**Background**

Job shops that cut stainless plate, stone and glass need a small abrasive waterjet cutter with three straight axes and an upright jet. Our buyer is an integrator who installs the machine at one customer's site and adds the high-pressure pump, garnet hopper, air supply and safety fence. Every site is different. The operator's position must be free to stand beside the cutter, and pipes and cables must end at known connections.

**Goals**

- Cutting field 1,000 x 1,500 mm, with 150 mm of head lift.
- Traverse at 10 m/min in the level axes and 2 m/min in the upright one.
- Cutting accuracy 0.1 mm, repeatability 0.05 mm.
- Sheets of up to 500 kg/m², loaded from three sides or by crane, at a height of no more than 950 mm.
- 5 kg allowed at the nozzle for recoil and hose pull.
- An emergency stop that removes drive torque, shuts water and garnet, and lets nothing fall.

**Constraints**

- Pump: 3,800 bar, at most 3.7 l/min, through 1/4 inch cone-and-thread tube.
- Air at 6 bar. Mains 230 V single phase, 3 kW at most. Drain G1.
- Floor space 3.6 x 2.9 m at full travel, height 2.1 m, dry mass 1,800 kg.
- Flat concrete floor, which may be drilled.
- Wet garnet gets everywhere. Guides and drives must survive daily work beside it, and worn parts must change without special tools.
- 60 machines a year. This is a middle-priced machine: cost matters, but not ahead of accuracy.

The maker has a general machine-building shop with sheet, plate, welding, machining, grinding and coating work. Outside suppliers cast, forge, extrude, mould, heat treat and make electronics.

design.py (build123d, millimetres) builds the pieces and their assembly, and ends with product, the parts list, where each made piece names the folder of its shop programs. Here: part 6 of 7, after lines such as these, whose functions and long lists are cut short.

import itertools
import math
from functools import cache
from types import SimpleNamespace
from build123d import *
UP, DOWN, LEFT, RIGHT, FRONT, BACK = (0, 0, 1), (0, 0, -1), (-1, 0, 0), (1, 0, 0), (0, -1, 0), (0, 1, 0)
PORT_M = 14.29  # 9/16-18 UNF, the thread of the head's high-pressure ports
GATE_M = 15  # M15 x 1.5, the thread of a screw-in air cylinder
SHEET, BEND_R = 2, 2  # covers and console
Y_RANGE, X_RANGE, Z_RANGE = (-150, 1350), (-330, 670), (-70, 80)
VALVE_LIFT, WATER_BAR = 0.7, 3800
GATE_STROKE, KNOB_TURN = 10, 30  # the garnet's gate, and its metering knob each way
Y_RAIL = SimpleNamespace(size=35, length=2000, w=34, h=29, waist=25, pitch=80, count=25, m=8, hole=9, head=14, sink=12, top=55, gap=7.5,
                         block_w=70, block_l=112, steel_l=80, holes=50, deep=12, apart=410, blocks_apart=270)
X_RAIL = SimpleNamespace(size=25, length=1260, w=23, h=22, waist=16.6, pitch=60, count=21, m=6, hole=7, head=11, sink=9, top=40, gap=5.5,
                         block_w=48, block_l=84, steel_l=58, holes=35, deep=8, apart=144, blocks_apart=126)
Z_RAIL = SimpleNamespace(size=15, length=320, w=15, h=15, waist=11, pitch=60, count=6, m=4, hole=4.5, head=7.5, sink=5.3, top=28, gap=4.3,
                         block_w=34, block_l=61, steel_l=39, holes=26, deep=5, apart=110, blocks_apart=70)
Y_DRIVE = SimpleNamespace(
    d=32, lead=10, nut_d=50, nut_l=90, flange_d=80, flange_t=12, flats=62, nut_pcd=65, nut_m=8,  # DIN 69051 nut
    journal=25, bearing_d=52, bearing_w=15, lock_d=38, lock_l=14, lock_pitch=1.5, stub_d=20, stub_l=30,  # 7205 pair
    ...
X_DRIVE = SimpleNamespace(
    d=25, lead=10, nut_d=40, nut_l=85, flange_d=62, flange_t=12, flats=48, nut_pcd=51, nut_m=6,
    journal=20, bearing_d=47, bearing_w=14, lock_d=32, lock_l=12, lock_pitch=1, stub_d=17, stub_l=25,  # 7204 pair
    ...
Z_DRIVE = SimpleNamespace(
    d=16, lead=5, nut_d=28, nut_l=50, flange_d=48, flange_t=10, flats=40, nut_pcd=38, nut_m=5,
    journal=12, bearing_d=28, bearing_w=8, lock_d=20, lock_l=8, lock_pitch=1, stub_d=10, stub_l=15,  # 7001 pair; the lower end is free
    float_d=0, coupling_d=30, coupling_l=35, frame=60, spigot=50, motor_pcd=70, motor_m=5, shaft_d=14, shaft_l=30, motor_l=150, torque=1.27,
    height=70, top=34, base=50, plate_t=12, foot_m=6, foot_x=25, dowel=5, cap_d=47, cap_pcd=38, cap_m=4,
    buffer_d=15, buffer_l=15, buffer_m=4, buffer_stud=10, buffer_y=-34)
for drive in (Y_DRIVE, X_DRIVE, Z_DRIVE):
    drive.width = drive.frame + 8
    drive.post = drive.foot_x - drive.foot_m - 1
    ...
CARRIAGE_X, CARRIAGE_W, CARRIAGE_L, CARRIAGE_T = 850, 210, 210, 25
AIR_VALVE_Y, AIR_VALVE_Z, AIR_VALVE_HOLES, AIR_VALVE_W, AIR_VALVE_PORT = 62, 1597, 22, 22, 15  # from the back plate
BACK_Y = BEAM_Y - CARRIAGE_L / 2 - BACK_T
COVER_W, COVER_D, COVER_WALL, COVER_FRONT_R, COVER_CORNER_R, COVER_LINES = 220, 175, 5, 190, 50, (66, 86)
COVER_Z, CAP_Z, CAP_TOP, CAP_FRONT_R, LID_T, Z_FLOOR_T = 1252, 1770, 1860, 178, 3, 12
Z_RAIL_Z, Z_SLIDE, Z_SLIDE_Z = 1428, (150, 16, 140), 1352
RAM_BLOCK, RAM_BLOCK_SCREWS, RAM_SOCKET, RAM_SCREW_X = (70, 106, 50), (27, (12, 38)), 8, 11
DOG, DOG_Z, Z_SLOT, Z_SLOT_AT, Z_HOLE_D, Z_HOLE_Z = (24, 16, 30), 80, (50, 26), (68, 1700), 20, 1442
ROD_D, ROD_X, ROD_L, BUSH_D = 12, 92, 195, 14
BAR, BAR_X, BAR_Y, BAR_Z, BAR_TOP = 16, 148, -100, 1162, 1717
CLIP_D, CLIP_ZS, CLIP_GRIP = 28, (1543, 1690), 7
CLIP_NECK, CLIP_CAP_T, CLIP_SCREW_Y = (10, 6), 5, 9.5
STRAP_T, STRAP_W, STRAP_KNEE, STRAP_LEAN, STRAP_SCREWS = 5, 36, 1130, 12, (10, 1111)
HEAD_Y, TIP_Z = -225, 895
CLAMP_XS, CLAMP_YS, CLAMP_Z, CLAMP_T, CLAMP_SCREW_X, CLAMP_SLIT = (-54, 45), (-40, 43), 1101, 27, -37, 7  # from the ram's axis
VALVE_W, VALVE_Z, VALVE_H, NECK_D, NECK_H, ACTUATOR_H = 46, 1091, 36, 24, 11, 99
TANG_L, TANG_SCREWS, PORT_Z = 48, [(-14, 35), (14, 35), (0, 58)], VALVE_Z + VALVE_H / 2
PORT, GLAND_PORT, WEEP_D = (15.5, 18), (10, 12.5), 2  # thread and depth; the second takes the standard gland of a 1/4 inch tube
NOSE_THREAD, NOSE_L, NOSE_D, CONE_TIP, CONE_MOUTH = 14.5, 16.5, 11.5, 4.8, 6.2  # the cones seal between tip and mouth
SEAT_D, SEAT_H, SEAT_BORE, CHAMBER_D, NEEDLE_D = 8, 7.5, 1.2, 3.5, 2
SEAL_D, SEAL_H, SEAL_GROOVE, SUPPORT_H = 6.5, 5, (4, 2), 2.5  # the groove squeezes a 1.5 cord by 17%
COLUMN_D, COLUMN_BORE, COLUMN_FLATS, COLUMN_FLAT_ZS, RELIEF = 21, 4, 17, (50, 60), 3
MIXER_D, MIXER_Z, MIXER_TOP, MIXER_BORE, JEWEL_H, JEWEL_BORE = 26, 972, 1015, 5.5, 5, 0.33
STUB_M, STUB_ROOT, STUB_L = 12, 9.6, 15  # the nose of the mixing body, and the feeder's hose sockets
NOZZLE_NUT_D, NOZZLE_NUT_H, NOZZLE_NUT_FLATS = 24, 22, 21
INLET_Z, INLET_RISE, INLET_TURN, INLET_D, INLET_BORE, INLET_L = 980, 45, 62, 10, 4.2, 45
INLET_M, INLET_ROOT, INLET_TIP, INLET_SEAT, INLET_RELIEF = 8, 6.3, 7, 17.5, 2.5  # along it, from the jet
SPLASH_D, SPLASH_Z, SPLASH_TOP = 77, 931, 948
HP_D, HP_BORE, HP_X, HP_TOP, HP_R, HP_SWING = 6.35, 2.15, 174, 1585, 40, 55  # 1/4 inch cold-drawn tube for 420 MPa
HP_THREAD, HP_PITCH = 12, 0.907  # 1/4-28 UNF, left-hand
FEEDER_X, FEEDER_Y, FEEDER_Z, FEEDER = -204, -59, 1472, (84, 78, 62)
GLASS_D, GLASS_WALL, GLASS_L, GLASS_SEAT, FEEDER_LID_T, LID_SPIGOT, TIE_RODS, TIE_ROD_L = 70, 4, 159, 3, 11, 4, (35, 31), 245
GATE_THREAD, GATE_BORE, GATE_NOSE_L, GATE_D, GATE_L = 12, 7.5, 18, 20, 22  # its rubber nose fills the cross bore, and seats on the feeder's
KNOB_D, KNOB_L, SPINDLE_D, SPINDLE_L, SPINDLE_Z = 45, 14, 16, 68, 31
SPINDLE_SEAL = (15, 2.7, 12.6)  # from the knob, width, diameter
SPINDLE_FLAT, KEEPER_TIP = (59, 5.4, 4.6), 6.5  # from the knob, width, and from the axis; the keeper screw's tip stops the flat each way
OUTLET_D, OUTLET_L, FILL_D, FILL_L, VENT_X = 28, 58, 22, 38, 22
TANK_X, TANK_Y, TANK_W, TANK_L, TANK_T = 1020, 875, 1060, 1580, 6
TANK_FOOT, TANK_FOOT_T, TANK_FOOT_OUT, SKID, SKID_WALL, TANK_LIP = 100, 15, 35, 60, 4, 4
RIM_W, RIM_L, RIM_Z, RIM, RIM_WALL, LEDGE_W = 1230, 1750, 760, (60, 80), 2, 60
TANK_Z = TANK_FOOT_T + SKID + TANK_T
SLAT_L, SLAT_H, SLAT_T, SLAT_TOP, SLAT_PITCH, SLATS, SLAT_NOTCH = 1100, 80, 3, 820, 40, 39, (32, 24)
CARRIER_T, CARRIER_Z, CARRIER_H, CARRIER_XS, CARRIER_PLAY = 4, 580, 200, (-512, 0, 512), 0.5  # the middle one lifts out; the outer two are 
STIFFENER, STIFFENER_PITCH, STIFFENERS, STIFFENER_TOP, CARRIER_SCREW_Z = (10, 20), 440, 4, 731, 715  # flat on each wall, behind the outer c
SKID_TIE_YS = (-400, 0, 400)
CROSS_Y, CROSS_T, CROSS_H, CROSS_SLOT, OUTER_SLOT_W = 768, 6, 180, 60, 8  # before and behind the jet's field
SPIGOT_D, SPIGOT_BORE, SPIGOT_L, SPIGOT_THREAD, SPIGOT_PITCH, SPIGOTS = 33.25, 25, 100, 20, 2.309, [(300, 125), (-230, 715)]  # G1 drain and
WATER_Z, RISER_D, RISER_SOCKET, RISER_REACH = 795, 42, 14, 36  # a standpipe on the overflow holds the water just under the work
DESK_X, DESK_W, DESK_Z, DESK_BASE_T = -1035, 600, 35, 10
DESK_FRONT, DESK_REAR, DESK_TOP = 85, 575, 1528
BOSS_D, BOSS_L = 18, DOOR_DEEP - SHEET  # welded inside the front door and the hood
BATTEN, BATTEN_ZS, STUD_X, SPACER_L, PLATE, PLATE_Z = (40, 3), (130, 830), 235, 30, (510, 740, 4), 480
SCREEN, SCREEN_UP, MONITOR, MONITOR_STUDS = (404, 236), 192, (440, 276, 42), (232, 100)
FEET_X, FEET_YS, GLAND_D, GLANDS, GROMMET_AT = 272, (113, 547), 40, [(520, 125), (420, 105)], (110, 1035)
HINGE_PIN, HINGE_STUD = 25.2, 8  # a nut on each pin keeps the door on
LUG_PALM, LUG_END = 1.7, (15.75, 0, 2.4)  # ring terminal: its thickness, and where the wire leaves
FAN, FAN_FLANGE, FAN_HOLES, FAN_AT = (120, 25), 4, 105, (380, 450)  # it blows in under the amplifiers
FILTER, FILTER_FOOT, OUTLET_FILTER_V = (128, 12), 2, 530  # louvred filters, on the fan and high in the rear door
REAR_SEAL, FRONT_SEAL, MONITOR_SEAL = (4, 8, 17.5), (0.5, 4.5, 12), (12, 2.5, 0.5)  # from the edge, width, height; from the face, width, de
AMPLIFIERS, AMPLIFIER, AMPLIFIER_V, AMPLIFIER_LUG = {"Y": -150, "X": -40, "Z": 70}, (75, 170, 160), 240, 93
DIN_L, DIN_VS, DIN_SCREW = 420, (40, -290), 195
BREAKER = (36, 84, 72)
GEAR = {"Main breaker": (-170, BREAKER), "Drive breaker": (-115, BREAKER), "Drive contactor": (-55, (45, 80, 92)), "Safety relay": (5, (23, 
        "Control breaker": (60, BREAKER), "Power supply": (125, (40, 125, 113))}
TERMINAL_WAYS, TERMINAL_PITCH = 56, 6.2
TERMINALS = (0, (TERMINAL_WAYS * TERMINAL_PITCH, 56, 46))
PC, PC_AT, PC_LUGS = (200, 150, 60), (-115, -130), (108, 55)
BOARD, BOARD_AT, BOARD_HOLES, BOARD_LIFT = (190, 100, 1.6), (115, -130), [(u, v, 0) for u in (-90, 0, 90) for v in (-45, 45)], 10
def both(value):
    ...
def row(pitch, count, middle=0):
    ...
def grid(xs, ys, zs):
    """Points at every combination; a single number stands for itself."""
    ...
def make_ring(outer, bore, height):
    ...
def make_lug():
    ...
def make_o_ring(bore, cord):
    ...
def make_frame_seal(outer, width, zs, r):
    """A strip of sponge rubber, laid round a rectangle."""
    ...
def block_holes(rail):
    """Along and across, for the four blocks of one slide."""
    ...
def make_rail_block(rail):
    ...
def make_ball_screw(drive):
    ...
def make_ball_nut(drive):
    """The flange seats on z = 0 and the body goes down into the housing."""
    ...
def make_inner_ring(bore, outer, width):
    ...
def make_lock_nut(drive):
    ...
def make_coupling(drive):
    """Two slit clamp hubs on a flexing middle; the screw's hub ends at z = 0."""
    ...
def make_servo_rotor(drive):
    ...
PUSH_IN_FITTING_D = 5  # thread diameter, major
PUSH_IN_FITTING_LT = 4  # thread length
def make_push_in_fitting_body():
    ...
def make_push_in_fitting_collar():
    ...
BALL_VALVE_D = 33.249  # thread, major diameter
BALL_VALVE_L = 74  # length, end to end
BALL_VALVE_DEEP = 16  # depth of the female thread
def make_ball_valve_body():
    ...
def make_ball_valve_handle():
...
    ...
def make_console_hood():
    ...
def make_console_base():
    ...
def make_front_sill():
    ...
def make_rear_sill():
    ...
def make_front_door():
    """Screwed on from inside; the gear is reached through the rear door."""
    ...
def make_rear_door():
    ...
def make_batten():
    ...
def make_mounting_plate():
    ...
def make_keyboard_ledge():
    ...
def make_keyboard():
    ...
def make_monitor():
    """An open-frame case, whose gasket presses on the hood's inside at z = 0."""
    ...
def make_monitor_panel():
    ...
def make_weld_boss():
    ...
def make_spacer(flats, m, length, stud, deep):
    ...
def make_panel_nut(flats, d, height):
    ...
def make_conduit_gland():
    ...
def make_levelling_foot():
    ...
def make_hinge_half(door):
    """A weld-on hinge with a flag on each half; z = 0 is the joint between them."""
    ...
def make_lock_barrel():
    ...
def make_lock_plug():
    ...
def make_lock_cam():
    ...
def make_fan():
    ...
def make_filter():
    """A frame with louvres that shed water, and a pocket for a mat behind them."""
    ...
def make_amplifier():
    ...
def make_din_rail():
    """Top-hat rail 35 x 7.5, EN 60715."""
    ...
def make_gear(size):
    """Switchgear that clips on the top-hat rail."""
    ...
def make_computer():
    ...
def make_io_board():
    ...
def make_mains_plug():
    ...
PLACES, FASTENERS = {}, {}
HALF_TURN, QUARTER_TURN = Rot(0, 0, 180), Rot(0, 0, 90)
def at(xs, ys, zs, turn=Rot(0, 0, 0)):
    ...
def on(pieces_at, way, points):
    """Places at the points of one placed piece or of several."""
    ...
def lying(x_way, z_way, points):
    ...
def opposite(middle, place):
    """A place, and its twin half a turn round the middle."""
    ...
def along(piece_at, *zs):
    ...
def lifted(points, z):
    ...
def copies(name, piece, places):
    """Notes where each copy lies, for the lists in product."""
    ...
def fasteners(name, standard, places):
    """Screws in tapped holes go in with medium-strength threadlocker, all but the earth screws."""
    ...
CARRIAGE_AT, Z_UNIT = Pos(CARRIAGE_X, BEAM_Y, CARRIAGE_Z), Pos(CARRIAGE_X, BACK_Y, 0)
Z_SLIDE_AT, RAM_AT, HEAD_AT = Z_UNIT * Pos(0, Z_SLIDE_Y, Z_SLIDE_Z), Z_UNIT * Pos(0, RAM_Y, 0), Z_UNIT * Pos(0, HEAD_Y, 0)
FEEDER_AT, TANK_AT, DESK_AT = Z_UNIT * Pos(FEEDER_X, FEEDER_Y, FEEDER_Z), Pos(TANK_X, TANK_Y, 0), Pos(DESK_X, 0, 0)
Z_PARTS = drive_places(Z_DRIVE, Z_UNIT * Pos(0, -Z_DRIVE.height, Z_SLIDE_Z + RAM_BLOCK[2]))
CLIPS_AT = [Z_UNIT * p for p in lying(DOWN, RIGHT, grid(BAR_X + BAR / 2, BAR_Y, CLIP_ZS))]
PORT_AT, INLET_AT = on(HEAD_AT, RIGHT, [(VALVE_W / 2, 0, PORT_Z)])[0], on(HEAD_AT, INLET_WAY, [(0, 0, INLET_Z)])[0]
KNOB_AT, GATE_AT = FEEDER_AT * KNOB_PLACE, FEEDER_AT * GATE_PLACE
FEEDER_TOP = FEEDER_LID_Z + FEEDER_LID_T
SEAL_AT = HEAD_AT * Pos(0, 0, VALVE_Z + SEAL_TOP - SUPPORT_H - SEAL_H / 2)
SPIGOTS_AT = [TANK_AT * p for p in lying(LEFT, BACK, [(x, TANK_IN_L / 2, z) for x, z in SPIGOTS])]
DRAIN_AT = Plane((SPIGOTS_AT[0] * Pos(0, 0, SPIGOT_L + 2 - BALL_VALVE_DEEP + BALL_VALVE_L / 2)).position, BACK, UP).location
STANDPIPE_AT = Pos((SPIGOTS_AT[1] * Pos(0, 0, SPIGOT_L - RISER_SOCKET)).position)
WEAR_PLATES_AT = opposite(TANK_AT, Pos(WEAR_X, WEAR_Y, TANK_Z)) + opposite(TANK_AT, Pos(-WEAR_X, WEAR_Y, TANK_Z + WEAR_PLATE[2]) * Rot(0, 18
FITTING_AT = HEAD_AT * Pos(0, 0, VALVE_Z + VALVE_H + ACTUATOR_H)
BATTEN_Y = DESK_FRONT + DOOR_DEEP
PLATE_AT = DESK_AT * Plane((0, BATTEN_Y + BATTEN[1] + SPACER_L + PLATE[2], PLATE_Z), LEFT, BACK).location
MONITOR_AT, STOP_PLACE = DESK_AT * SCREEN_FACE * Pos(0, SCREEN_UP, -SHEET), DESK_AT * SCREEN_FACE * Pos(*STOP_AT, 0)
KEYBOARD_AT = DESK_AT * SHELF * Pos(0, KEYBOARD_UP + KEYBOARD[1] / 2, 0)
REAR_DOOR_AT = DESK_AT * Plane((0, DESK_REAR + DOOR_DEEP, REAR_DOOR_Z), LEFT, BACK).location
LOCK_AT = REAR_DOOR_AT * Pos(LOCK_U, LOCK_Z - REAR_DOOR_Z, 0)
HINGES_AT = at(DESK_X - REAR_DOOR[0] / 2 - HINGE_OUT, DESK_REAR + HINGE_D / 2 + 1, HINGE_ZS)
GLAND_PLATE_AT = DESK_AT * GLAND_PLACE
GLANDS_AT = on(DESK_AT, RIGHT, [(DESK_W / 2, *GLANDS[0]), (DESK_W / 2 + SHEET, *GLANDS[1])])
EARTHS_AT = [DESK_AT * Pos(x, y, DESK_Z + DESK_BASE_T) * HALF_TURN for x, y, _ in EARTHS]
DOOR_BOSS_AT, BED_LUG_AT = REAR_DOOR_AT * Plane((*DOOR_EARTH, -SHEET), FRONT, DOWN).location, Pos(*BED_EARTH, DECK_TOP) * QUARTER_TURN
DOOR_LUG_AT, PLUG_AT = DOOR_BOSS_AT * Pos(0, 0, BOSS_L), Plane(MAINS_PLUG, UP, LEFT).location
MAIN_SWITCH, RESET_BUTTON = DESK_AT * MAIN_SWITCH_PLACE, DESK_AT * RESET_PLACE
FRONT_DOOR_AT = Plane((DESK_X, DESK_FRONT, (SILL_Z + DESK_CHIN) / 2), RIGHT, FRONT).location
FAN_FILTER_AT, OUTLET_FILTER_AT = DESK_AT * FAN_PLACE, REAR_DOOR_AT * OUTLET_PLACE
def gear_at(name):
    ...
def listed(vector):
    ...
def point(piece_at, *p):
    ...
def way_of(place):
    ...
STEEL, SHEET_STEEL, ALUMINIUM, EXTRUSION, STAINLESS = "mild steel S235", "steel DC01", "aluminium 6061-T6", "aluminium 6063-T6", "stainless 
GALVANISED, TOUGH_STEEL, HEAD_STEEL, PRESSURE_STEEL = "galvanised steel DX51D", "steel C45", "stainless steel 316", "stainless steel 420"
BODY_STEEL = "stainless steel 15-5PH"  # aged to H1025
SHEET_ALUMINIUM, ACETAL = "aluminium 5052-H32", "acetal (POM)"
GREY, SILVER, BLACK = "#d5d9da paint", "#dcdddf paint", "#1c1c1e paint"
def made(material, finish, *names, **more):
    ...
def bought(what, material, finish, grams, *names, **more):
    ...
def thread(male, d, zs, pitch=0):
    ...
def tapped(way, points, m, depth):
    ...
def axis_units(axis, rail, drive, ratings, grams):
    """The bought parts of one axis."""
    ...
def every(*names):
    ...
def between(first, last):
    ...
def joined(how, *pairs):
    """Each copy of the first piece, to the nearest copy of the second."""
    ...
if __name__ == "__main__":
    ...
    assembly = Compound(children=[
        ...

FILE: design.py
        *fasteners("Tie rod", "ROD M5x245", on(FEEDER_AT, UP, lifted(TIE_ROD_AT, (FEEDER_TOP + TIE_ROD_L) / 2))),  # Tie rod
        *fasteners("Tie nut", "ISO10511 M5", on(FEEDER_AT, DOWN, TIE_ROD_AT) + on(FEEDER_AT, UP, lifted(TIE_ROD_AT, FEEDER_TOP))),  # Tie nut
        *copies("Feeder inlet", make_feeder_inlet(), along(FEEDER_AT, FEEDER_TOP)),  # Feeder inlet
        *copies("Feeder vent", make_feeder_vent(), FEEDER_AT * Pos(VENT_X, 0, FEEDER_TOP)),  # Feeder vent
        *copies("Feeder outlet", make_feeder_outlet(), on(FEEDER_AT, DOWN, [(0, 0, 0)])),  # Feeder outlet
        *copies("Garnet gate", make_garnet_gate(), GATE_AT),  # Garnet gate
        *copies("Tube union", make_tube_union(), GATE_AT),  # Tube union
        *fasteners("Keeper screw", "ISO4026 M5x12", on(FEEDER_AT, DOWN, [(0, KEEPER_Y, SPINDLE_Z - KEEPER_TIP - 12)])),  # Keeper screw
        *copies("Gate rod", make_gate_rod(), GATE_AT),  # Gate rod
        *copies("Gate nose", make_gate_nose(), along(GATE_AT, -FEEDER[0] / 2)),  # Gate nose
        *copies("Metering knob", make_metering_knob(), KNOB_AT),  # Metering knob
        *copies("Knob seal", make_o_ring(12, 2), along(KNOB_AT, -SPINDLE_SEAL[0])),  # Knob seal
        *copies("Z ball screw", make_ball_screw(Z_DRIVE), Z_DRIVE.at),  # Z ball screw
        *copies("Z bearing inner", make_inner_ring(Z_DRIVE.journal, Z_DRIVE.bearing_d, Z_DRIVE.bearing_w), Z_PARTS.bearings),  # Z bearing inner
        *copies("Z lock nut", make_lock_nut(Z_DRIVE), Z_PARTS.lock),  # Z lock nut
        *copies("Z coupling", make_coupling(Z_DRIVE), Z_PARTS.coupling),  # Z coupling
        *copies("Z motor rotor", make_servo_rotor(Z_DRIVE), Z_PARTS.motor),  # Z motor rotor
        *copies("Z slide", make_z_slide(), Z_SLIDE_AT),  # Z slide
        *copies("Z block", make_rail_block(Z_RAIL), lying(UP, FRONT, grid(row(Z_RAIL.apart, 2, CARRIAGE_X), BACK_Y, row(Z_RAIL.blocks_apart, 2, Z_SLIDE_Z + Z_SLIDE[2] / 2)))),  # Z block
        *fasteners("Z block screw", "ISO4762 M4x20", on(Z_SLIDE_AT * Pos(0, 0, Z_SLIDE[2] / 2), FRONT, grid(block_holes(Z_RAIL)[1], -Z_SLIDE[1], block_holes(Z_RAIL)[0]))),  # Z block screw
        *copies("Switch dog", make_switch_dog(), Z_SLIDE_AT * Pos(0, DOG[1] / 2, DOG_Z)),  # Switch dog
        *fasteners("Dog screw", "ISO4762 M4x25", on(Z_SLIDE_AT, FRONT, grid(0, -Z_SLIDE[1], row(DOG[2] / 2, 2, DOG_Z)))),  # Dog screw
        *copies("Ram block", make_ram_block(), Z_SLIDE_AT * Pos(0, -Z_SLIDE[1], 0)),  # Ram block
        *fasteners("Ram block screw", "ISO4762 M6x25", on(Z_SLIDE_AT, BACK, grid(both(RAM_BLOCK_SCREWS[0]), 0, RAM_BLOCK_SCREWS[1]))),  # Ram block screw
        *copies("Z ball nut", make_ball_nut(Z_DRIVE), Z_PARTS.nut),  # Z ball nut
        *fasteners("Z nut screw", "ISO4762 M5x20", Z_PARTS.nut_screws),  # Z nut screw
        *copies("Ram", make_ram(), along(RAM_AT, CLAMP_Z)),  # Ram
        *fasteners("Ram screw", "ISO4762 M8x55", on(RAM_AT, UP, grid(both(RAM_SCREW_X), 0, Z_SLIDE_Z + RAM_BLOCK[2]))),  # Ram screw
        *copies("Boot", make_boot(), along(RAM_AT, COVER_Z)),  # Boot
        *copies("Head clamp", make_head_clamp(), along(RAM_AT, CLAMP_Z)),  # Head clamp
        *fasteners("Clamp screw", "ISO4762 M8x60", on(RAM_AT, FRONT, [(CLAMP_SCREW_X, CLAMP_YS[0], CLAMP_Z + CLAMP_T / 2)])),  # Clamp screw
        *copies("Bar strap", make_bar_strap(), Z_UNIT * Pos(0, BAR_Y, BAR_Z)),  # Bar strap
        *fasteners("Strap screw", "ISO4762 M5x12", on(Z_UNIT, RIGHT, grid(STRAP_X + STRAP_T, row(2 * STRAP_SCREWS[0], 2, BAR_Y), STRAP_SCREWS[1]))),  # Strap screw
        *copies("Guide rod", make_guide_rod(), Z_UNIT * Pos(ROD_X, BAR_Y, BAR_Z)),  # Guide rod
        *copies("Pipe bar", make_pipe_bar(), Z_UNIT * Pos(BAR_X, BAR_Y, BAR_Z)),  # Pipe bar
        *fasteners("Bar screw", "ISO4762 M6x16", on(Z_UNIT, DOWN, grid((ROD_X, BAR_X), BAR_Y, BAR_Z - STRAP_T))),  # Bar screw
        *copies("Pipe clip", make_pipe_clip(), CLIPS_AT),  # Pipe clip
        *fasteners("Clip screw", "ISO4762 M5x20", on(CLIPS_AT, UP, [(0, 0, CLIP_GRIP)])),  # Clip screw
        *copies("Clip liner", make_clip_liner(), on(CLIPS_AT, UP, [(0, 0, CLIP_TUBE)])),  # Clip liner
        *copies("Clip cap", make_clip_cap(), on(CLIPS_AT, UP, [(0, 0, CLIP_L)])),  # Clip cap
        *fasteners("Clip cap screw", "ISO4762 M4x16", on(CLIPS_AT, UP, grid(0, both(CLIP_SCREW_Y), CLIP_L + CLIP_CAP_T))),  # Clip cap screw
        *copies("Valve body", make_valve_body(), along(HEAD_AT, VALVE_Z)),  # Valve body
        *fasteners("Valve screw", "ISO4762 M5x20", on(HEAD_AT, DOWN, [(x, y, VALVE_Z) for x, y in TANG_SCREWS])),  # Valve screw
        *copies("Needle seal", make_needle_seal(), SEAL_AT),  # Needle seal
        *copies("Needle O-ring", make_o_ring(4, 1.5), SEAL_AT),  # Needle O-ring
        *copies("Support ring", make_ring(SEAL_D - 0.05, NEEDLE_D + 0.04, SUPPORT_H), along(SEAL_AT, SEAL_H / 2)),  # Support ring
        *copies("Support disc", make_support_disc(), along(HEAD_AT, VALVE_Z + SEAL_TOP)),  # Support disc
        *copies("Valve seat", make_valve_seat(), along(HEAD_AT, VALVE_Z + SEAT_Z)),  # Valve seat
        *copies("Valve actuator", make_actuator(), along(HEAD_AT, VALVE_Z + VALVE_H)),  # Valve actuator
        *copies("Actuator fitting", make_push_in_fitting_body(), FITTING_AT),  # Actuator fitting
        *copies("Fitting collar", make_push_in_fitting_collar(), FITTING_AT),  # Fitting collar
        *copies("Collimation tube", make_collimation_tube(), along(HEAD_AT, MIXER_TOP)),  # Collimation tube
        *copies("Jewel orifice", make_jewel(), along(HEAD_AT, JEWEL_Z)),  # Jewel orifice
        *copies("Mixing body", make_mixing_body(), along(HEAD_AT, MIXER_Z)),  # Mixing body
        *copies("Garnet inlet", make_garnet_inlet(), INLET_AT),  # Garnet inlet
        *copies("Hose sleeve", make_hose_sleeve(), along(INLET_AT, INLET_L)),  # Hose sleeve
        *copies("Mixing tube", make_mixing_tube(), along(HEAD_AT, TIP_Z)),  # Mixing tube
        *copies("Collet", make_collet(), along(HEAD_AT, NOZZLE_NUT_Z)),  # Collet
        *copies("Nozzle nut", make_nozzle_nut(), along(HEAD_AT, NOZZLE_NUT_Z)),  # Nozzle nut
        *copies("Splash guard", make_splash_guard(), along(HEAD_AT, SPLASH_Z)),  # Splash guard
        *copies("Pressure tube", make_pressure_tube(), along(HEAD_AT, PORT_Z)),  # Pressure tube
        *copies("Tube collar", make_ring(9.5, HP_D, 6), along(PORT_AT, -10)),  # Tube collar
        *copies("Gland nut", make_gland_nut(), PORT_AT),  # Gland nut
        *copies("Pressure coupling", make_pressure_coupling(), Z_UNIT * Pos(HP_X, BAR_Y, HP_TOP)),  # Pressure coupling
        *copies("Valve needle", make_needle(), along(HEAD_AT, VALVE_Z + VALVE_H)),  # Valve needle
        *copies("Tank foot", make_tank_foot(), opposite(TANK_AT, Pos(*TANK_FOOT_AT, 0)) + opposite(TANK_AT, Pos(-TANK_FOOT_AT[0], TANK_FOOT_AT[1], 0) * QUARTER_TURN)),  # Tank foot
        *copies("Skid end", make_skid_end(), opposite(TANK_AT, Pos(0, -TANK_L / 2, TANK_FOOT_T))),  # Skid end
        *copies("Skid side", make_skid_side(), opposite(TANK_AT, Pos(TANK_W / 2, 0, TANK_FOOT_T) * QUARTER_TURN)),  # Skid side
        *copies("Skid tie", make_skid_tie(), [TANK_AT * p for p in lying(BACK, RIGHT, grid(0, SKID_TIE_YS, TANK_FOOT_T + SKID / 2))]),  # Skid tie
        *copies("Tank floor", make_tank_floor(), along(TANK_AT, TANK_Z - TANK_T)),  # Tank floor
        *copies("Tank side", make_tank_side(), opposite(TANK_AT, Pos((TANK_W - TANK_T) / 2, 0, TANK_Z))),  # Tank side
        *copies("Tank front", make_tank_front(), TANK_AT * Pos(0, (TANK_T - TANK_L) / 2, TANK_Z)),  # Tank front

        *copies("Tank rear", make_tank_rear(), TANK_AT * Pos(0, (TANK_L - TANK_T) / 2, TANK_Z)),  # Tank rear
        *copies("Wall stiffener", make_wall_stiffener(), [TANK_AT * p for p in at(both((TANK_IN_W - STIFFENER[0]) / 2), STIFFENER_YS, TANK_Z)]),  # Wall stiffener
        *copies("Cross beam", make_cross_beam(), on(TANK_AT, UP, grid(0, both(CROSS_Y), CARRIER_Z))),  # Cross beam
        *copies("Wear plate", make_wear_plate(), WEAR_PLATES_AT),  # Wear plate
        *copies("Slat carrier", make_slat_carrier(), [TANK_AT * p for p in at(CARRIER_XS, 0, CARRIER_Z)]),  # Slat carrier
        *fasteners("Carrier screw", "ISO7380 M6x12", on(opposite(TANK_AT, Pos(CARRIER_XS[-1], 0, CARRIER_SCREW_Z)), LEFT, grid(-CARRIER_T / 2, STIFFENER_YS, 0))),  # Carrier screw
        *copies("Ledge side", make_ledge_side(), opposite(TANK_AT, Pos((TANK_IN_W + LEDGE_W) / 2, 0, RIM_Z - TANK_T))),  # Ledge side
        *copies("Ledge end", make_ledge_end(), opposite(TANK_AT, Pos(0, (TANK_IN_L + LEDGE_W) / 2, RIM_Z - TANK_T))),  # Ledge end
        *copies("Rim end", make_rim_end(), opposite(TANK_AT, Pos(0, -RIM_L / 2, RIM_Z))),  # Rim end
        *copies("Rim side", make_rim_side(), opposite(TANK_AT, Pos(RIM_W / 2, 0, RIM_Z) * QUARTER_TURN)),  # Rim side
        *copies("Spigot", make_spigot(), SPIGOTS_AT),  # Spigot
        *copies("Standpipe", make_standpipe(), STANDPIPE_AT),  # Standpipe
        *copies("Drain valve", make_ball_valve_body(), DRAIN_AT),  # Drain valve
        *copies("Drain lever", make_ball_valve_handle(), DRAIN_AT * Rot(0, 0, -90)),  # Drain lever
        *copies("Slat", make_slat(), at(TANK_X, row(SLAT_PITCH, SLATS, TANK_Y), SLAT_TOP - SLAT_H)),  # Slat
        *copies("Console base", make_console_base(), along(DESK_AT, DESK_Z)),  # Console base
        *copies("Levelling foot", make_levelling_foot(), on(DESK_AT, UP, grid(both(FEET_X), FEET_YS, 0))),  # Levelling foot
        *fasteners("Foot nut", "ISO4032 M10", on(DESK_AT, DOWN, grid(both(FEET_X), FEET_YS, DESK_Z))),  # Foot nut
        *copies("Console left", make_console_left(), DESK_AT),  # Console left
        *copies("Console right", make_console_right(), DESK_AT),  # Console right
        *copies("Console hood", make_console_hood(), DESK_AT),  # Console hood
        *copies("Front sill", make_front_sill(), DESK_AT * Pos(0, DESK_FRONT + SHEET / 2, DESK_Z)),  # Front sill
        *copies("Rear sill", make_rear_sill(), DESK_AT * Pos(0, DESK_REAR - SHEET / 2, DESK_Z)),  # Rear sill
        *copies("Batten", make_batten(), at(DESK_X, BATTEN_Y, BATTEN_ZS)),  # Batten
        *copies("Front door", make_front_door(), FRONT_DOOR_AT),  # Front door
        *copies("Front seal", make_frame_seal([size + 2 * FRONT_SEAL[1] for size in FRONT_DOOR], FRONT_SEAL[1], (-FRONT_SEAL[0], -FRONT_SEAL[2]), 2), FRONT_DOOR_AT),  # Front seal
        *copies("Door boss", make_weld_boss(), on(DESK_AT, BACK, grid(both(STUD_X), DESK_FRONT + SHEET, BATTEN_ZS))),  # Door boss
        *copies("Plate spacer", make_spacer(10, 5, SPACER_L, stud=10, deep=12), on(DESK_AT, BACK, grid(both(STUD_X), BATTEN_Y + BATTEN[1], BATTEN_ZS))),  # Plate spacer
        *copies("Mounting plate", make_mounting_plate(), PLATE_AT),  # Mounting plate
        *fasteners("Mounting plate screw", "ISO7380 M5x10", on(PLATE_AT, UP, PLATE_SCREWS)),  # Mounting plate screw
        *copies("Y amplifier", make_amplifier(), PLATE_AT * Pos(AMPLIFIERS["Y"], AMPLIFIER_V, 0)),  # Y amplifier
        *copies("X amplifier", make_amplifier(), PLATE_AT * Pos(AMPLIFIERS["X"], AMPLIFIER_V, 0)),  # X amplifier
        *copies("Z amplifier", make_amplifier(), PLATE_AT * Pos(AMPLIFIERS["Z"], AMPLIFIER_V, 0)),  # Z amplifier
        *copies("DIN rail", make_din_rail(), on(PLATE_AT, UP, grid(0, DIN_VS, 0))),  # DIN rail
        *copies("Computer", make_computer(), PLATE_AT * Pos(*PC_AT, 0)),  # Computer
        *fasteners("Amplifier screw", "ISO7380 M4x8", on(PLATE_AT, UP, lifted(AMPLIFIER_SCREWS, 3))),  # Amplifier screw
        *fasteners("Gear screw", "ISO7380 M4x6", on(PLATE_AT, UP, lifted(DIN_SCREWS, 1) + lifted(PC_SCREWS, 2))),  # Gear screw
        *copies("Main breaker", make_gear(BREAKER), gear_at("Main breaker")),  # Main breaker
        *copies("Drive breaker", make_gear(BREAKER), gear_at("Drive breaker")),  # Drive breaker
        *copies("Control breaker", make_gear(BREAKER), gear_at("Control breaker")),  # Control breaker
        *copies("Drive contactor", make_gear(GEAR["Drive contactor"][1]), gear_at("Drive contactor")),  # Drive contactor
        *copies("Safety relay", make_gear(GEAR["Safety relay"][1]), gear_at("Safety relay")),  # Safety relay
        *copies("Power supply", make_gear(GEAR["Power supply"][1]), gear_at("Power supply")),  # Power supply
        *copies("Terminal strip", make_gear(TERMINALS[1]), PLATE_AT * Pos(TERMINALS[0], DIN_VS[1], 0)),  # Terminal strip
        *copies("Board post", make_spacer(5.5, 3, BOARD_LIFT, stud=6, deep=8), on(PLATE_AT, UP, BOARD_POSTS)),  # Board post
        *copies("IO board", make_io_board(), PLATE_AT * Pos(*BOARD_AT, BOARD_LIFT)),  # IO board
        *fasteners("Board screw", "ISO4762 M3x8", on(PLATE_AT, UP, lifted(BOARD_POSTS, BOARD_LIFT + BOARD[2]))),  # Board screw
        *copies("Earth lug", make_lug(), EARTHS_AT),  # Earth lug
        *fasteners("Earth screw", "ISO7380 M5x10", on(EARTHS_AT, UP, [(0, 0, LUG_PALM)])),  # Earth screw
        *copies("Monitor boss", make_weld_boss(), on(MONITOR_AT, DOWN, grid(both(MONITOR_STUDS[0]), both(MONITOR_STUDS[1]), 0))),  # Monitor boss
        *copies("Monitor", make_monitor(), MONITOR_AT),  # Monitor
        *copies("Monitor panel", make_monitor_panel(), MONITOR_AT),  # Monitor panel
        *copies("Monitor gasket", make_frame_seal([size + 2 * MONITOR_SEAL[0] for size in SCREEN], MONITOR_SEAL[0], (MONITOR_FACE, MONITOR_SEAL[2]), 4), MONITOR_AT),  # Monitor gasket
        *fasteners("Monitor screw", "ISO7380 M5x10", on(MONITOR_AT, DOWN, grid(both(MONITOR_STUDS[0]), both(MONITOR_STUDS[1]), -BOSS_L - 2))),  # Monitor screw
        *copies("Stop body", make_emergency_stop_body(), STOP_PLACE),  # Stop body
        *copies("Stop head", make_emergency_stop_head(), STOP_PLACE),  # Stop head
        *copies("Stop nut", make_emergency_stop_nut(), STOP_PLACE),  # Stop nut
        *copies("Stop contacts", make_emergency_stop_contacts(), STOP_PLACE),  # Stop contacts
        *copies("Reset body", make_industrial_push_button_barrel(), RESET_BUTTON),  # Reset body
        *copies("Reset cap", make_industrial_push_button_button(), RESET_BUTTON),  # Reset cap
        *copies("Reset nut", make_industrial_push_button_nut(), RESET_BUTTON),  # Reset nut
        *copies("Reset contacts", make_industrial_push_button_blocks(), RESET_BUTTON),  # Reset contacts
        *copies("Main switch plate", make_rotary_cam_switch_plate(), MAIN_SWITCH),  # Main switch plate
        *copies("Main switch knob", make_rotary_cam_switch_knob(), MAIN_SWITCH),  # Main switch knob
        *copies("Main switch body", make_rotary_cam_switch_body(), MAIN_SWITCH),  # Main switch body
        *fasteners("Main switch screw", "ISO7380 M4x16", on(MAIN_SWITCH, UP, lifted(MAIN_SWITCH_SCREWS, 3.5))),  # Main switch screw
        *copies("Keyboard ledge", make_keyboard_ledge(), DESK_AT * SHELF),  # Keyboard ledge
        *fasteners("Ledge screw", "ISO7380 M4x10", on(DESK_AT * SHELF, UP, lifted(LEDGE_HOLES, SHEET))),  # Ledge screw
        *fasteners("Ledge nut", "ISO10511 M4", on(DESK_AT * SHELF, DOWN, lifted(LEDGE_HOLES, -SHEET))),  # Ledge nut
        *copies("Keyboard", make_keyboard(), KEYBOARD_AT),  # Keyboard
        *copies("Console grommet", make_rubber_grommet_grommet(), on(DESK_AT, RIGHT, [(DESK_W / 2, *GROMMET_AT)])),  # Console grommet
        *copies("Fan", make_fan(), lying(BACK, RIGHT, [(DESK_X - DESK_IN / 2, *FAN_AT)])),  # Fan
        *copies("Fan filter", make_filter(), FAN_FILTER_AT),  # Fan filter
        *fasteners("Fan screw", "ISO7380 M4x16", on(FAN_FILTER_AT, UP, lifted(FILTER_SCREWS, FILTER_FOOT))),  # Fan screw
        *fasteners("Fan nut", "ISO10511 M4", on(FAN_FILTER_AT, DOWN, lifted(FILTER_SCREWS, -SHEET - FAN_FLANGE))),  # Fan nut
        *copies("Gland plate", make_gland_plate(), GLAND_PLATE_AT),  # Gland plate
        *fasteners("Gland plate screw", "ISO7380 M4x12", on(GLAND_PLATE_AT, UP, lifted(GLAND_SCREWS, SHEET))),  # Gland plate screw
        *fasteners("Gland plate nut", "ISO10511 M4", on(GLAND_PLATE_AT, DOWN, lifted(GLAND_SCREWS, -SHEET))),  # Gland plate nut
        *copies("Conduit gland", make_conduit_gland(), GLANDS_AT),  # Conduit gland
        *copies("Gland lock nut", make_panel_nut(46, GLAND_D, 5), GLANDS_AT),  # Gland lock nut
        *copies("Mains plug", make_mains_plug(), PLUG_AT),  # Mains plug
        *copies("Hinge pin half", make_hinge_half(door=False), HINGES_AT),  # Hinge pin half
        *fasteners("Hinge nut", "ISO10511 M5", on(HINGES_AT, UP, [(0, 0, HINGE_PIN)])),  # Hinge nut
        *copies("Rear door", make_rear_door(), REAR_DOOR_AT),  # Rear door
        *copies("Hinge eye half", make_hinge_half(door=True), HINGES_AT),  # Hinge eye half
        *copies("Rear seal", make_frame_seal([size - 2 * REAR_SEAL[0] for size in REAR_DOOR], REAR_SEAL[1], (-SHEET, -SHEET - REAR_SEAL[2]), 2), REAR_DOOR_AT),  # Rear seal
        *copies("Outlet filter", make_filter(), OUTLET_FILTER_AT),  # Outlet filter
        *fasteners("Outlet screw", "ISO7380 M4x12", on(OUTLET_FILTER_AT, UP, lifted(FILTER_SCREWS, FILTER_FOOT))),  # Outlet screw
        *fasteners("Outlet nut", "ISO10511 M4", on(OUTLET_FILTER_AT, DOWN, lifted(FILTER_SCREWS, -SHEET))),  # Outlet nut
        *copies("Earth boss", make_weld_boss(), DOOR_BOSS_AT),  # Earth boss
        *copies("Door lug", make_lug(), DOOR_LUG_AT),  # Door lug
        *fasteners("Door lug screw", "ISO7380 M5x10", along(DOOR_LUG_AT, LUG_PALM)),  # Door lug screw
        *copies("Lock barrel", make_lock_barrel(), LOCK_AT),  # Lock barrel
        *copies("Lock nut", make_panel_nut(22, 19, 3), LOCK_AT),  # Lock nut
        *copies("Lock plug", make_lock_plug(), LOCK_AT),  # Lock plug
        *copies("Lock cam", make_lock_cam(), LOCK_AT),  # Lock cam
        *fasteners("Cam screw", "ISO7380 M4x8", on(LOCK_AT, DOWN, [(0, 0, -LOCK_GRIP - 2)])),  # Cam screw
    ])

    base_welds = [("Leg", "Foot plate"), ("Leg", "Lower tie"), ("Leg", "Upper tie"), ("Leg", "Stretcher"), ("Panel frame", "Lower tie"), ("Upper tie", "Bed floor"),
                  ("Bed rib", "Bed floor"), ("Bed rib", "Bed deck"), ("Chain trough", "Bed deck"), ("Leg post", "Leg"), ("Leg post", "Rail seat"),
                  *[(piece, side) for piece in ("Bed floor", "Bed deck", "Bed rib", "Bulkhead") for side in ("Bed side left", "Bed side right")],
                  ("Bed side left", "Rail seat"), ("Bed side right", "Rail seat"), *[(f"{end} runner", piece) for end in ("Front", "Rear") for piece in ("Rail seat", "Bulkhead")]]
    arm_welds = [("Cheek left", "Bridge"), ("Cheek right", "Bridge"), *[(side, plate) for side in ("Pedestal wall", "Pedestal rear", "Pedestal end") for plate in ("Pedestal flange", "Pedestal top")],
                 ("Housing side", "Housing wrap"), ("Housing end", "Housing wrap"), ("Z lid", "Z cap")]
    tank_welds = [("Tank foot", "Skid end"), ("Tank foot", "Skid side"), ("Wall stiffener", "Tank side"),
                  ("Tank side", "Tank front"), ("Tank side", "Tank rear"), ("Ledge side", "Tank side"),
                  ("Tank front", "Ledge end"), ("Tank rear", "Ledge end"), ("Rim end", "Ledge end"), ("Rim side", "Ledge side"), ("Spigot", "Tank rear"),
                  *[(piece, "Tank floor") for piece in ("Skid end", "Skid side", "Skid tie", "Tank side", "Tank front", "Tank rear")]]
    tank_corner_welds = [("Ledge side", "Ledge end"), ("Rim side", "Rim end"), ("Rim side", "Ledge end")]
    console_welds = [*[(piece, side) for piece in ("Console base", "Console hood", "Batten") for side in ("Console left", "Console right")],
                     ("Front sill", "Console base"), ("Rear sill", "Console base"),
                     ("Door boss", "Front door"), ("Monitor boss", "Console hood"), ("Hinge pin half", "Console left"), ("Hinge eye half", "Rear door"), ("Earth boss", "Rear door")]
    axes = {"Y": (Y_DRIVE, BACK, Y_RANGE, "base", "saddle", 167), "X": (X_DRIVE, RIGHT, X_RANGE, "saddle", "carriage", 167), "Z": (Z_DRIVE, UP, Z_RANGE, "carriage", "slide", 33)}
    thrust = {axis: round(2 * math.pi * drive.torque * 1000 * 0.9 / drive.lead) for axis, (drive, *_) in axes.items()}  # the ball screws are 90% efficient
    port_thread = lambda male, z, way: thread(male, PORT_M, (z, z + way * (NOSE_THREAD if male else PORT[0])))
    stub_thread = thread(True, STUB_M, (-RELIEF, -STUB_L))
    push_fitting, ball_valve = "push-in pneumatic fitting M5, 6 mm tube, straight, 10 bar", "ball valve G1, female, lever, DN 25, 30 bar"
    gate, monitor = "screw-in air cylinder M15 x 1.5, bore 10, stroke 10, spring to extend, with rubber ball nose", "open-frame monitor 18.5 inch, 24 V 20 W, front IP65"
    hinge = "weld-on flag hinge 10 x 50, threaded pin M5, 18 kg a pair"
    main_switch, cam_lock = "rotary cam switch 32 A, 2 positions 0-1, 3-pole, plate 64 x 64", "cam lock 19 x 20, cam 35, keyed alike"
    stop_button, reset_button = "emergency stop button 22 mm, 40 mm head, twist release, 2 NC", "industrial push button 22 mm, momentary, flush, 1 NO"

    product = {
        "name": "Cantilever abrasive waterjet cutter 1000 x 1500",
        "yearly": 60,
        "pieces": {
            **FASTENERS,
            **made(STEEL, GREY, "Foot plate", "Leg", "Lower tie", "Stretcher", "Panel frame", "Upper tie", "Bed floor", "Bed rib", "Bed deck", "Bed side left", "Bed side right",
                   "Leg post", "Rail seat", "Bulkhead", "End plate", "Slide plate", "Cheek left", "Cheek right", "Bridge", "Pedestal flange", "Pedestal end", "Pedestal top",
                   "Pedestal wall", "Tank foot", "Skid end", "Skid side", "Skid tie", "Tank floor", "Tank side", "Tank front", "Tank rear", "Wall stiffener", "Cross beam",
                   "Ledge side", "Ledge end", "Console base", "Chain trough", "Front runner", "Rear runner", "Pedestal rear"),
            **made(SHEET_STEEL, GREY, "Leg panel", "Rail guard", "Way cover", "Saddle face", "Cable duct", "Housing wrap", "Housing side", "Housing end", "Console left",
                   "Console right", "Console hood", "Front sill", "Rear sill", "Batten", "Front door", "Rear door", "Keyboard ledge", "Saddle skirt", "Hand cover", "Gland plate"),
            **made(SHEET_STEEL, BLACK, "Chain tray"),
            **made(GALVANISED, "zinc steel", "Mounting plate", "Slat", "Slat carrier"),
            **made(STEEL, "zinc steel", "Wear plate"),
            **made(TOUGH_STEEL, "blackened steel", "Y motor bracket", "Y screw support", "Y nut housing", "X screw support", "X nut housing", "Switch dog"),
            **made(ALUMINIUM, "aluminium", "X motor bracket", "Z motor bracket", "Tip plate", "Carriage plate", "Gusset", "Chain plate", "Back plate", "Z floor", "Z slide",
                   "Ram block", "Head clamp", "Pipe bar", "Pipe clip", "Clip cap", "Boot collar"),
            **made(EXTRUSION, SILVER, "Beam", "Z cover"),
            **made(SHEET_ALUMINIUM, BLACK, "Z cap", "Z lid"),
            **made(STAINLESS, "stainless steel", "Rim end", "Rim side", "Ram", "Guide rod", "Bar strap", "Feeder bracket"),
            **made(STAINLESS, "stainless steel", "Garnet inlet", threads=[thread(True, INLET_M, (INLET_TIP, INLET_SEAT - INLET_RELIEF))]),
            **made(STEEL, GREY, "Spigot", threads=[thread(True, SPIGOT_D, (SPIGOT_L, SPIGOT_L - SPIGOT_THREAD), SPIGOT_PITCH)]),
            **made(ACETAL, "grey plastic", "Bar guide"),
            **made("acrylic", "clear", "Feeder glass"),
            **made(ACETAL, "#e6d84a plastic", "Metering knob"),
            **made(ALUMINIUM, "black anodised aluminium", "Feeder body", threads=[thread(False, STUB_M, (0, STUB_L + 1))]),
            **made(ALUMINIUM, BLACK, "Feeder outlet", threads=[stub_thread]),
            **made(ALUMINIUM, "aluminium", "Feeder inlet", threads=[stub_thread]),
            **made(ALUMINIUM, "aluminium", "Feeder lid", threads=[thread(False, STUB_M, (-LID_SPIGOT, FEEDER_LID_T))]),
            **made(BODY_STEEL, "stainless steel", "Valve body", threads=[port_thread(False, -NECK_H, 1)]),
            **made(BODY_STEEL, "stainless steel", "Collimation tube", threads=[port_thread(True, 0, -1), port_thread(True, COLUMN_L, 1)]),
            **made(BODY_STEEL, "stainless steel", "Mixing body",
                   threads=[port_thread(False, MIXER_TOP - MIXER_Z, -1), stub_thread, *tapped(INLET_WAY, [INLET_FACE], INLET_M, INLET_SEAT - INLET_TIP)]),
            **made(HEAD_STEEL, "stainless steel", "Nozzle nut", threads=[thread(False, STUB_M, (NOZZLE_NUT_H, NOZZLE_NUT_H - NOZZLE_NUT_THREAD))]),
            **made(HEAD_STEEL, "stainless steel", "Pressure tube"),
            **made("FR4", "green plastic", "IO board"),
            **axis_units("Y", Y_RAIL, Y_DRIVE, {"guide": "49.5 kN", "screw": "47.1 kN", "motor": "1.2 kW, 4 N m, 3000 rpm", "bearing": 7205, "end bearing": 6205},
                         {"rail": 12600, "block": 1140, "screw": 9500, "nut": 1050, "ring": 45, "coupling": 320, "motor": 4000, "rotor": 1500}),
            **axis_units("X", X_RAIL, X_DRIVE, {"guide": "26.5 kN", "screw": "29 kN", "motor": "750 W, 2.39 N m, 3000 rpm", "bearing": 7204, "end bearing": 6004},
                         {"rail": 4030, "block": 510, "screw": 4400, "nut": 620, "ring": 36, "coupling": 120, "motor": 2200, "rotor": 800}),
            **axis_units("Z", Z_RAIL, Z_DRIVE, {"guide": "11.4 kN", "screw": "13.5 kN", "motor": "400 W, 1.27 N m, 3000 rpm, 24 V spring brake 1.3 N m", "bearing": 7001},
                         {"rail": 460, "block": 180, "screw": 470, "nut": 220, "ring": 8, "coupling": 50, "motor": 1500, "rotor": 400}),
            # The chains bend at their links' pivots
            **bought("drag chain 25 x 62, R75, with end brackets", "PA6", "black plastic", 980, "Y drag chain", flexible=True),
            **bought("drag chain 48 x 58, R100, with end brackets", "PA6", "black plastic", 1700, "X drag chain", flexible=True),
            **bought("way bellows 200 x 84, opens to 1200, with end frames", "fabric", "black fabric", 900, "Left bellows"),
            **bought("way bellows 200 x 84, opens to 1400, with end frames", "fabric", "black fabric", 1200, "Right bellows"),
            **bought("way bellows 486 x 79, opens to 1950, with stiffeners and end frames", "fabric", "black fabric", 3400, "Front bellows"),
            **bought("way bellows 486 x 79, opens to 1750, with stiffeners and end frames", "fabric", "black fabric", 3100, "Rear bellows"),
            **bought("disc bellows 90 of coated cloth, 12 to 180 long, cuffs 54 and 40, each with a hose clip", "fabric", "black fabric", 70, "Boot"),
            **bought("flanged plain bush 12 x 14 x 12, flange 20, plastic", "PA6", "dark grey plastic", 1, "Rod bush"),
            **bought("grease nipple DIN 71412 M6 on a 22 mm extension", STEEL, "zinc steel", 16, "Grease nipple", threads=[thread(True, 6, (0, -COVER_WALL))]),
            **bought("terminal box IP65 with terminals, sealed cable entry frame, air bulkhead and conduit elbow", "aluminium", GREY, 1900, "Terminal box"),
            **bought("sensor distributor, 6 ports M8, 24 V, IP67, without lamps", "PBT-GF30", "dark grey plastic", 90, "Beam sensor box", "Carriage sensor box"),
            **bought("surface temperature sensor, 4 to 20 mA, 24 V, IP67", "aluminium", "aluminium", 25, "Beam thermometer"),
            **bought("rubber grommet for a 16 mm hole, 16 x 12, 2 mm panel", "rubber", "black rubber", 1.4, "Duct grommet", "Console grommet", flexible=True),
            **bought("edge guard, U-strip for 25 mm plate, cut to length", "rubber", "black rubber", 11, "Cheek edge guard"),
            **bought("edge guard, U-strip for 20 mm plate, cut to length", "rubber", "black rubber", 8, "Bridge edge guard", "Back edge guard"),
            **bought("edge guard, U-strip for 12 mm plate, cut to length", "rubber", "black rubber", 9, "Bed edge guard"),
            **bought("central oil pump 24 V 12 W, 0.8 l, with level switch", "aluminium", "#4c5651 paint", 1300, "Oil pump"),
            **bought("central oil pump 24 V 12 W, 0.8 l, with level switch", "PC", "clear", 200, "Oil tank"),
            **bought("two solenoid air valves 3/2 on a manifold, 24 V 3 W each, spring return, with push-in fittings", "aluminium", "aluminium", 340, "Air valve",
                     threads=tapped(LEFT, grid(0, 0, both(AIR_VALVE_HOLES)), 4, 12)),
            **bought(gate, "brass", "nickel", 60, "Garnet gate", threads=[thread(True, GATE_M, (0, -GATE_THREAD))]),
            **bought(gate, STAINLESS, "stainless steel", 6, "Gate rod"),
            **bought(gate, "rubber", "black rubber", 1, "Gate nose"),
            **bought("push-in union for 6 mm tube, with clip for 20 mm", ACETAL, "black plastic", 9, "Tube union"),
            **bought("split rubber insert 10 x 10 x 30 with lips, for 1/4 inch tube", "rubber", "black rubber", 2, "Clip liner"),
            **bought("elbow M10 with sintered filter", "brass", "nickel", 35, "Feeder vent", threads=[thread(True, 10, (0, -10))]),
            **bought(push_fitting, "brass", "nickel", 10.8, "Actuator fitting", threads=[thread(True, PUSH_IN_FITTING_D, (0, -PUSH_IN_FITTING_LT))]),
            **bought(push_fitting, ACETAL, "black plastic", 0.26, "Fitting collar"),
            "Knob seal": {"bought": "ORING 12x2"},
            "Needle O-ring": {"bought": "ORING 4x1.5"},
            **bought("air cylinder for on-off valve, spring to shut, 6 bar, with needle and 36 mm flats", "aluminium", "#7d8058 paint", 520, "Valve actuator",
                     threads=[port_thread(True, NECK_H, -1), thread(False, 5, (ACTUATOR_H, ACTUATOR_H - 7))]),
            **bought("air cylinder for on-off valve, spring to shut, 6 bar, with needle and 36 mm flats", PRESSURE_STEEL, "stainless steel", 160, "Valve needle"),
            **bought("needle seal 2 x 6.5, 420 MPa", "PTFE", "white plastic", 0.3, "Needle seal"),
            **bought("support ring 2 x 6.5 for the needle seal", "phosphor bronze", "bronze", 0.6, "Support ring"),
            **bought("support disc 2.1 x 12.7 x 3, hardened, with drain groove, for the needle seal", PRESSURE_STEEL, "stainless steel", 2.9, "Support disc"),
            **bought("valve seat 8 x 1.2, hardened, 420 MPa", PRESSURE_STEEL, "stainless steel", 2.5, "Valve seat"),
            **bought("ruby orifice 0.33 in its mount", HEAD_STEEL, "stainless steel", 1.9, "Jewel orifice"),
            **bought("carbide mixing tube 6.35 x 1.02 x 76.2", "tungsten carbide", "#55585c paint", 33, "Mixing tube"),
            **bought("collet for 6.35 mixing tube", "brass", "brass", 1.6, "Collet"),
            **bought("splash guard 77 for 6.35 mixing tube", "rubber", "#14998a plastic", 25, "Splash guard"),
            **bought("bend sleeve 13 x 35 for 8 mm hose", "rubber", "#1f6fb5 plastic", 3, "Hose sleeve"),
            **bought("collar for 1/4 inch high-pressure tube, 1/4-28 left-hand", HEAD_STEEL, "stainless steel", 1.9, "Tube collar", threads=[thread(False, HP_D, (0, 6), -HP_PITCH)]),
            **bought("gland nut for 1/4 inch high-pressure tube", HEAD_STEEL, "stainless steel", 28, "Gland nut", threads=[thread(True, PORT_M, (0, 0.5 - GLAND_PORT[0]))]),
            **bought("coupling for 1/4 inch high-pressure tube, 420 MPa, 60 degree seats, with glands and left-hand collars", HEAD_STEEL, "stainless steel", 105, "Pressure coupling",
                     threads=[thread(False, HP_D, (0, 1 - HP_THREAD), -HP_PITCH)]),
            **bought(ball_valve, "brass", "nickel", 420, "Drain valve", threads=[{"male": False, "d": BALL_VALVE_D, "pitch": SPIGOT_PITCH, "from": [side * BALL_VALVE_L / 2, 0, 0],
                                                                                 "to": [side * (BALL_VALVE_L / 2 - BALL_VALVE_DEEP), 0, 0]} for side in both(1)]),
            **bought(ball_valve, STEEL, "red plastic", 120, "Drain lever"),
            **bought("pipe fittings G1, galvanised: elbow, nipple and tee", "cast iron", "zinc steel", 780, "Standpipe",
                     threads=[{"male": False, "d": SPIGOT_D, "pitch": SPIGOT_PITCH, "from": [0, 0, 0], "to": [0, RISER_SOCKET, 0]}]),
            **bought("machine foot M10 x 40, steel base 40", STEEL, "zinc steel", 85, "Levelling foot", threads=[thread(True, 10, (14, 54))]),
            **{name: {"folder": "weld_boss", "material": STEEL, "finish": GREY} for name in ("Door boss", "Monitor boss", "Earth boss")},
            **bought("bare ring terminal 4 mm2, M5", "copper", "tin", 1.5, "Earth lug", "Door lug", "Bed lug"),

            **bought("hexagon spacer M5 x 30 with stud", STEEL, "zinc steel", 19, "Plate spacer", threads=[thread(True, 5, (0, -10)), thread(False, 5, (SPACER_L, SPACER_L - 12))]),
            **bought("hexagon spacer M3 x 10 with stud", "brass", "nickel", 2, "Board post", threads=[thread(True, 3, (0, -6)), thread(False, 3, (BOARD_LIFT, 2))]),
            **bought("servo amplifier 220 V 1.5 kW, 25 A peak, safe torque off", "aluminium", "dark grey plastic", 1700, "Y amplifier"),
            **bought("servo amplifier 220 V 750 W, 15 A peak, safe torque off", "aluminium", "dark grey plastic", 1500, "X amplifier", "Z amplifier"),
            **bought("top-hat rail 35 x 7.5, 420 long, EN 60715", STEEL, "zinc steel", 150, "DIN rail"),
            **bought("fanless industrial PC 24 V 40 W with motion card", "aluminium", BLACK, 1800, "Computer"),
            **bought("circuit breaker 230 V 25 A, 2 poles, residual current 30 mA, with rail clip", "PA6", "white plastic", 260, "Main breaker"),
            **bought("circuit breaker 230 V 16 A, 2 poles, with rail clip", "PA6", "white plastic", 240, "Drive breaker"),
            **bought("circuit breaker 230 V 6 A, 2 poles, with rail clip", "PA6", "white plastic", 240, "Control breaker"),
            **bought(main_switch, "ABS", "grey plastic", 20, "Main switch plate"),
            **bought(main_switch, "PA6", "black plastic", 16, "Main switch knob"),
            **bought(main_switch, "PA6", "black plastic", 144, "Main switch body", threads=tapped(UP, lifted(MAIN_SWITCH_SCREWS, -SHEET), 4, 12)),
            **bought("contactor 230 V 25 A, mirror contact, coil 24 V with suppressor and rail clip", "PA6", "dark grey plastic", 380, "Drive contactor"),
            **bought("safety relay 24 V, 2 channels, 4 safety contacts, feedback loop, monitored reset, with rail clip", "PA6", "yellow plastic", 190, "Safety relay"),
            **bought("power supply 230 V to 24 V 5 A, with rail clip", "aluminium", "aluminium", 600, "Power supply"),
            **bought(f"terminal blocks 4 mm2, {TERMINAL_WAYS} ways with earth and rail clip", "PA6", "grey plastic", 600, "Terminal strip"),
            **bought(monitor, STEEL, BLACK, 3200, "Monitor"),
            **bought(monitor, "glass", "#b7bcc0 plastic", 450, "Monitor panel"),
            **bought(monitor, "rubber", "black rubber", 20, "Monitor gasket"),
            **bought("USB keyboard, 104 keys", "ABS", "black plastic", 550, "Keyboard"),
            **bought(stop_button, "PA6", "yellow plastic", 14, "Stop body", threads=[thread(True, 22, (-0.5, -13), 1.5)]),
            **bought(stop_button, "PA6", "red plastic", 14, "Stop head"),
            **bought(stop_button, "PA6", "grey plastic", 4, "Stop nut", threads=[thread(False, 22, (-2, -8), 1.5)]),
            **bought(stop_button, "PA6", "grey plastic", 28, "Stop contacts"),
            **bought(reset_button, "PA6", "black plastic", 12, "Reset body", threads=[thread(True, 22, (-1, -14), 1.5)]),
            **bought(reset_button, "PC", "blue plastic", 2.5, "Reset cap"),
            **bought(reset_button, "PA6", "grey plastic", 3, "Reset nut", threads=[thread(False, 22, (-2, -7), 1.5)]),
            **bought(reset_button, "PA6", "grey plastic", 19, "Reset contacts"),
            **bought("axial fan 120 x 120 x 25, 24 V 4 W, 135 m3/h", "PBT-GF30", "black plastic", 150, "Fan"),
            **bought("louvred filter for a 120 mm fan, with mat and gasket, IP54", "ABS", "grey plastic", 80, "Fan filter", "Outlet filter"),
            **bought("EPDM sponge strip 12 x 4.5, self-adhesive, cut to length", "foam", "black rubber", 35, "Front seal"),
            **bought("EPDM sponge strip 8 x 18, self-adhesive, cut to length", "foam", "black rubber", 110, "Rear seal"),
            **bought("conduit gland M40 with lock nut", "PA6", "black plastic", 25, "Conduit gland", threads=[thread(True, GLAND_D, (0, -12), 1.5)]),
            **bought("conduit gland M40 with lock nut", "PA6", "black plastic", 6, "Gland lock nut", threads=[thread(False, GLAND_D, (-2, -7), 1.5)]),
            **bought("mains plug IEC 60309, 230 V 32 A, with earth", "PA6", "blue plastic", 220, "Mains plug"),
            **bought(hinge, STEEL, GREY, 18, "Hinge pin half", threads=[thread(True, 5, (HINGE_PIN + HINGE_STUD, HINGE_PIN))]),
            **bought(hinge, STEEL, GREY, 15, "Hinge eye half"),
            **bought(cam_lock, "zinc", "chrome", 18, "Lock barrel", threads=[thread(True, 19, (0, -16), 1)]),
            **bought(cam_lock, STEEL, "zinc steel", 3, "Lock nut", threads=[thread(False, 19, (-2, -5), 1)]),
            **bought(cam_lock, "zinc", "chrome", 14, "Lock plug", threads=[thread(False, 4, (-LOCK_GRIP - 1.8, 7 - LOCK_GRIP))]),
            **bought(cam_lock, STEEL, "zinc steel", 8, "Lock cam"),
        },
        "bodies": {"base": [], "Y screw": between("Y ball screw", "Y motor rotor"), "saddle": between("Slide plate", "Housing screw"),
                   "X screw": between("X ball screw", "X motor rotor"), "carriage": between("Carriage plate", "Keeper screw"), "knob": every("Metering knob", "Knob seal"),
                   "gate": every("Gate rod", "Gate nose"),
                   "Z screw": between("Z ball screw", "Z motor rotor"), "slide": between("Z slide", "Pressure coupling"), "needle": every("Valve needle"),
                   "rear door": between("Rear door", "Lock nut"), "lock": between("Lock plug", "Cam screw"), "drain lever": every("Drain lever"),
                   "main knob": every("Main switch knob"), "stop head": every("Stop head"), "reset cap": every("Reset cap")},
        "joins": [
            # Each frame is welded along all its seams, the console's sills to its jambs too; the joins listed are those that carry each piece
            *joined("weld", *base_welds, *arm_welds, *tank_welds, *console_welds),
            # The water stands above the ledge: all seams of floor, walls, ledge and rim are continuous, and the tank is leak-tested brim-full before the paint
            # The ledge's butts are welded through and the rim's mitres all round (TIG, 308L); both are ground flush before the rim goes on
            # One unbroken seam (TIG, 309L) round the rim's inner foot seals it to the ledge, and leaves the tubes' vents on the dry side
            *[[side, end, "weld"] for sides, ends in tank_corner_welds for side in every(sides) for end in every(ends)],
            # Dowels (m6) and bearing seats (k5) are drawn at their nominal size; the nozzle nut's cone clamps the collet on the mixing tube
            *joined("press", ("Y dowel", "Bed deck"), ("X dowel", "Beam"), ("Z dowel", "Back plate"), ("Flange dowel", "Bridge"), ("Beam dowel", "Pedestal top"),
                    ("Cheek dowel", "Slide plate"), ("Gusset dowel", "Back plate"),
                    ("Rod bush", "Z floor"), ("Boot collar", "Z floor"), ("Splash guard", "Mixing tube"), ("Hose sleeve", "Garnet inlet"), ("Collet", "Mixing tube"),
                    ("Y end bearing inner", "Y ball screw"), ("X end bearing inner", "X ball screw"), *[(f"{axis} bearing inner", f"{axis} ball screw") for axis in axes]),
            *joined("clamp", ("Head clamp", "Ram"), ("Boot", "Ram"), ("Boot", "Boot collar"), ("Tube union", "Garnet gate"),
                    *[(name, "DIN rail") for name in (*GEAR, "Terminal strip")],
                    *[(f"{axis} coupling", f"{axis} {shaft}") for axis in axes for shaft in ("ball screw", "motor rotor")]),
            [*every("Way cover"), "weld"], *[[beam, side, "weld"] for beam in every("Cross beam") for side in every("Tank side")],
            # The keeper screw is set with thread-locker, clear of the spindle
            *joined("glue", ("Front seal", "Front door"), ("Rear seal", "Rear door"), ("Keeper screw", "Feeder body")),
            *joined("snap", ("Console grommet", "Console right"), ("Duct grommet", "Cable duct")),
            *joined("rests", ("Keyboard", "Console hood"), ("Wear plate", "Tank floor")),
            *[[carrier, beam, "rests"] for carrier in every("Slat carrier") for beam in every("Cross beam")],
            *[[slat, carrier, "rests"] for slat in every("Slat") for carrier in every("Slat carrier")]],
        "joints": [
            *[{"name": axis, "type": "slide", "on": fixed, "moves": moving, "at": listed(PLACES[f"{axis} ball nut"][0].position), "axis": list(way), "range": list(travel)}
              for axis, (drive, way, travel, fixed, moving, speed) in axes.items()],
            *[{"name": f"{axis} screw", "type": "hinge", "on": fixed, "moves": f"{axis} screw", "at": listed(drive.at.position), "axis": list(way)}
              for axis, (drive, way, travel, fixed, moving, speed) in axes.items()],
            # Springs inside the actuator shut the valve, one shuts the gate and one returns the reset cap; "holds_by" names the two parts of each unit
            {"name": "valve", "type": "slide", "on": "slide", "moves": "needle", "at": list(point(HEAD_AT, 0, 0, VALVE_Z + VALVE_H)), "axis": list(UP), "range": [0, VALVE_LIFT],
             "holds_by": every("Valve actuator", "Valve needle")},
            {"name": "gate", "type": "slide", "on": "carriage", "moves": "gate", "at": listed(GATE_AT.position), "axis": list(LEFT), "range": [0, GATE_STROKE],
             "holds_by": every("Garnet gate", "Gate rod")},
            {"name": "garnet", "type": "hinge", "on": "carriage", "moves": "knob", "at": listed(KNOB_AT.position), "axis": list(FRONT), "range": list(both(KNOB_TURN)),
             "holds_by": every("Knob seal", "Feeder body")},
            {"name": "door", "type": "hinge", "on": "base", "moves": "rear door", "at": listed(HINGES_AT[0].position), "axis": list(UP), "range": [0, 200], "after": {"lock": 90},
             "holds_by": "hand"},
            {"name": "lock", "type": "hinge", "on": "rear door", "moves": "lock", "at": listed(LOCK_AT.position), "axis": list(BACK), "range": [0, 90],
             "holds_by": every("Lock barrel", "Lock plug")},
            {"name": "drain", "type": "hinge", "on": "base", "moves": "drain lever", "at": listed(DRAIN_AT.position), "axis": list(UP), "range": [0, 90],
             "holds_by": every("Drain valve", "Drain lever")},
            {"name": "mains", "type": "hinge", "on": "base", "moves": "main knob", "at": listed(MAIN_SWITCH.position), "axis": list(RIGHT), "range": ROTARY_CAM_SWITCH_ANGLES,
             "holds_by": every("Main switch plate", "Main switch knob")},
            {"name": "stop", "type": "slide", "on": "base", "moves": "stop head", "at": listed(STOP_PLACE.position), "axis": way_of(STOP_PLACE), "range": [-EMERGENCY_STOP_TRAVEL, 0],
             "holds_by": every("Stop body", "Stop head")},
            {"name": "reset", "type": "slide", "on": "base", "moves": "reset cap", "at": listed(RESET_BUTTON.position), "axis": list(RIGHT), "range": [0, INDUSTRIAL_PUSH_BUTTON_TRAVEL],
             "holds_by": every("Reset body", "Reset cap")}],
        "couples": [{"follows": f"{axis} screw", "drive": axis, "ratio": -360 / drive.lead, "between": every(f"{axis} ball screw", f"{axis} ball nut"), "unit": True}
                    for axis, (drive, *_) in axes.items()],
        "drives": [{"joint": axis, "by": every(f"{axis} motor", f"{axis} motor rotor"), "rated": thrust[axis], "peak": 3 * thrust[axis], "speed": speed, "brake": axis == "Z"}
                   for axis, (*_, speed) in axes.items()],
        "tools": [{"on": "Mixing tube-1", "at": list(point(HEAD_AT, 0, 0, TIP_Z)), "payload_kg": 5}],
        # The chains roll and the bellows fold between the two bodies that they are screwed or clipped to
        "slings": [["Y drag chain-1", "saddle", "base"], ["X drag chain-1", "carriage", "saddle"], ["Left bellows-1", "carriage", "saddle"],
                   ["Right bellows-1", "carriage", "saddle"], ["Front bellows-1", "saddle", "base"], ["Rear bellows-1", "saddle", "base"], ["Boot-1", "slide", "carriage"]],
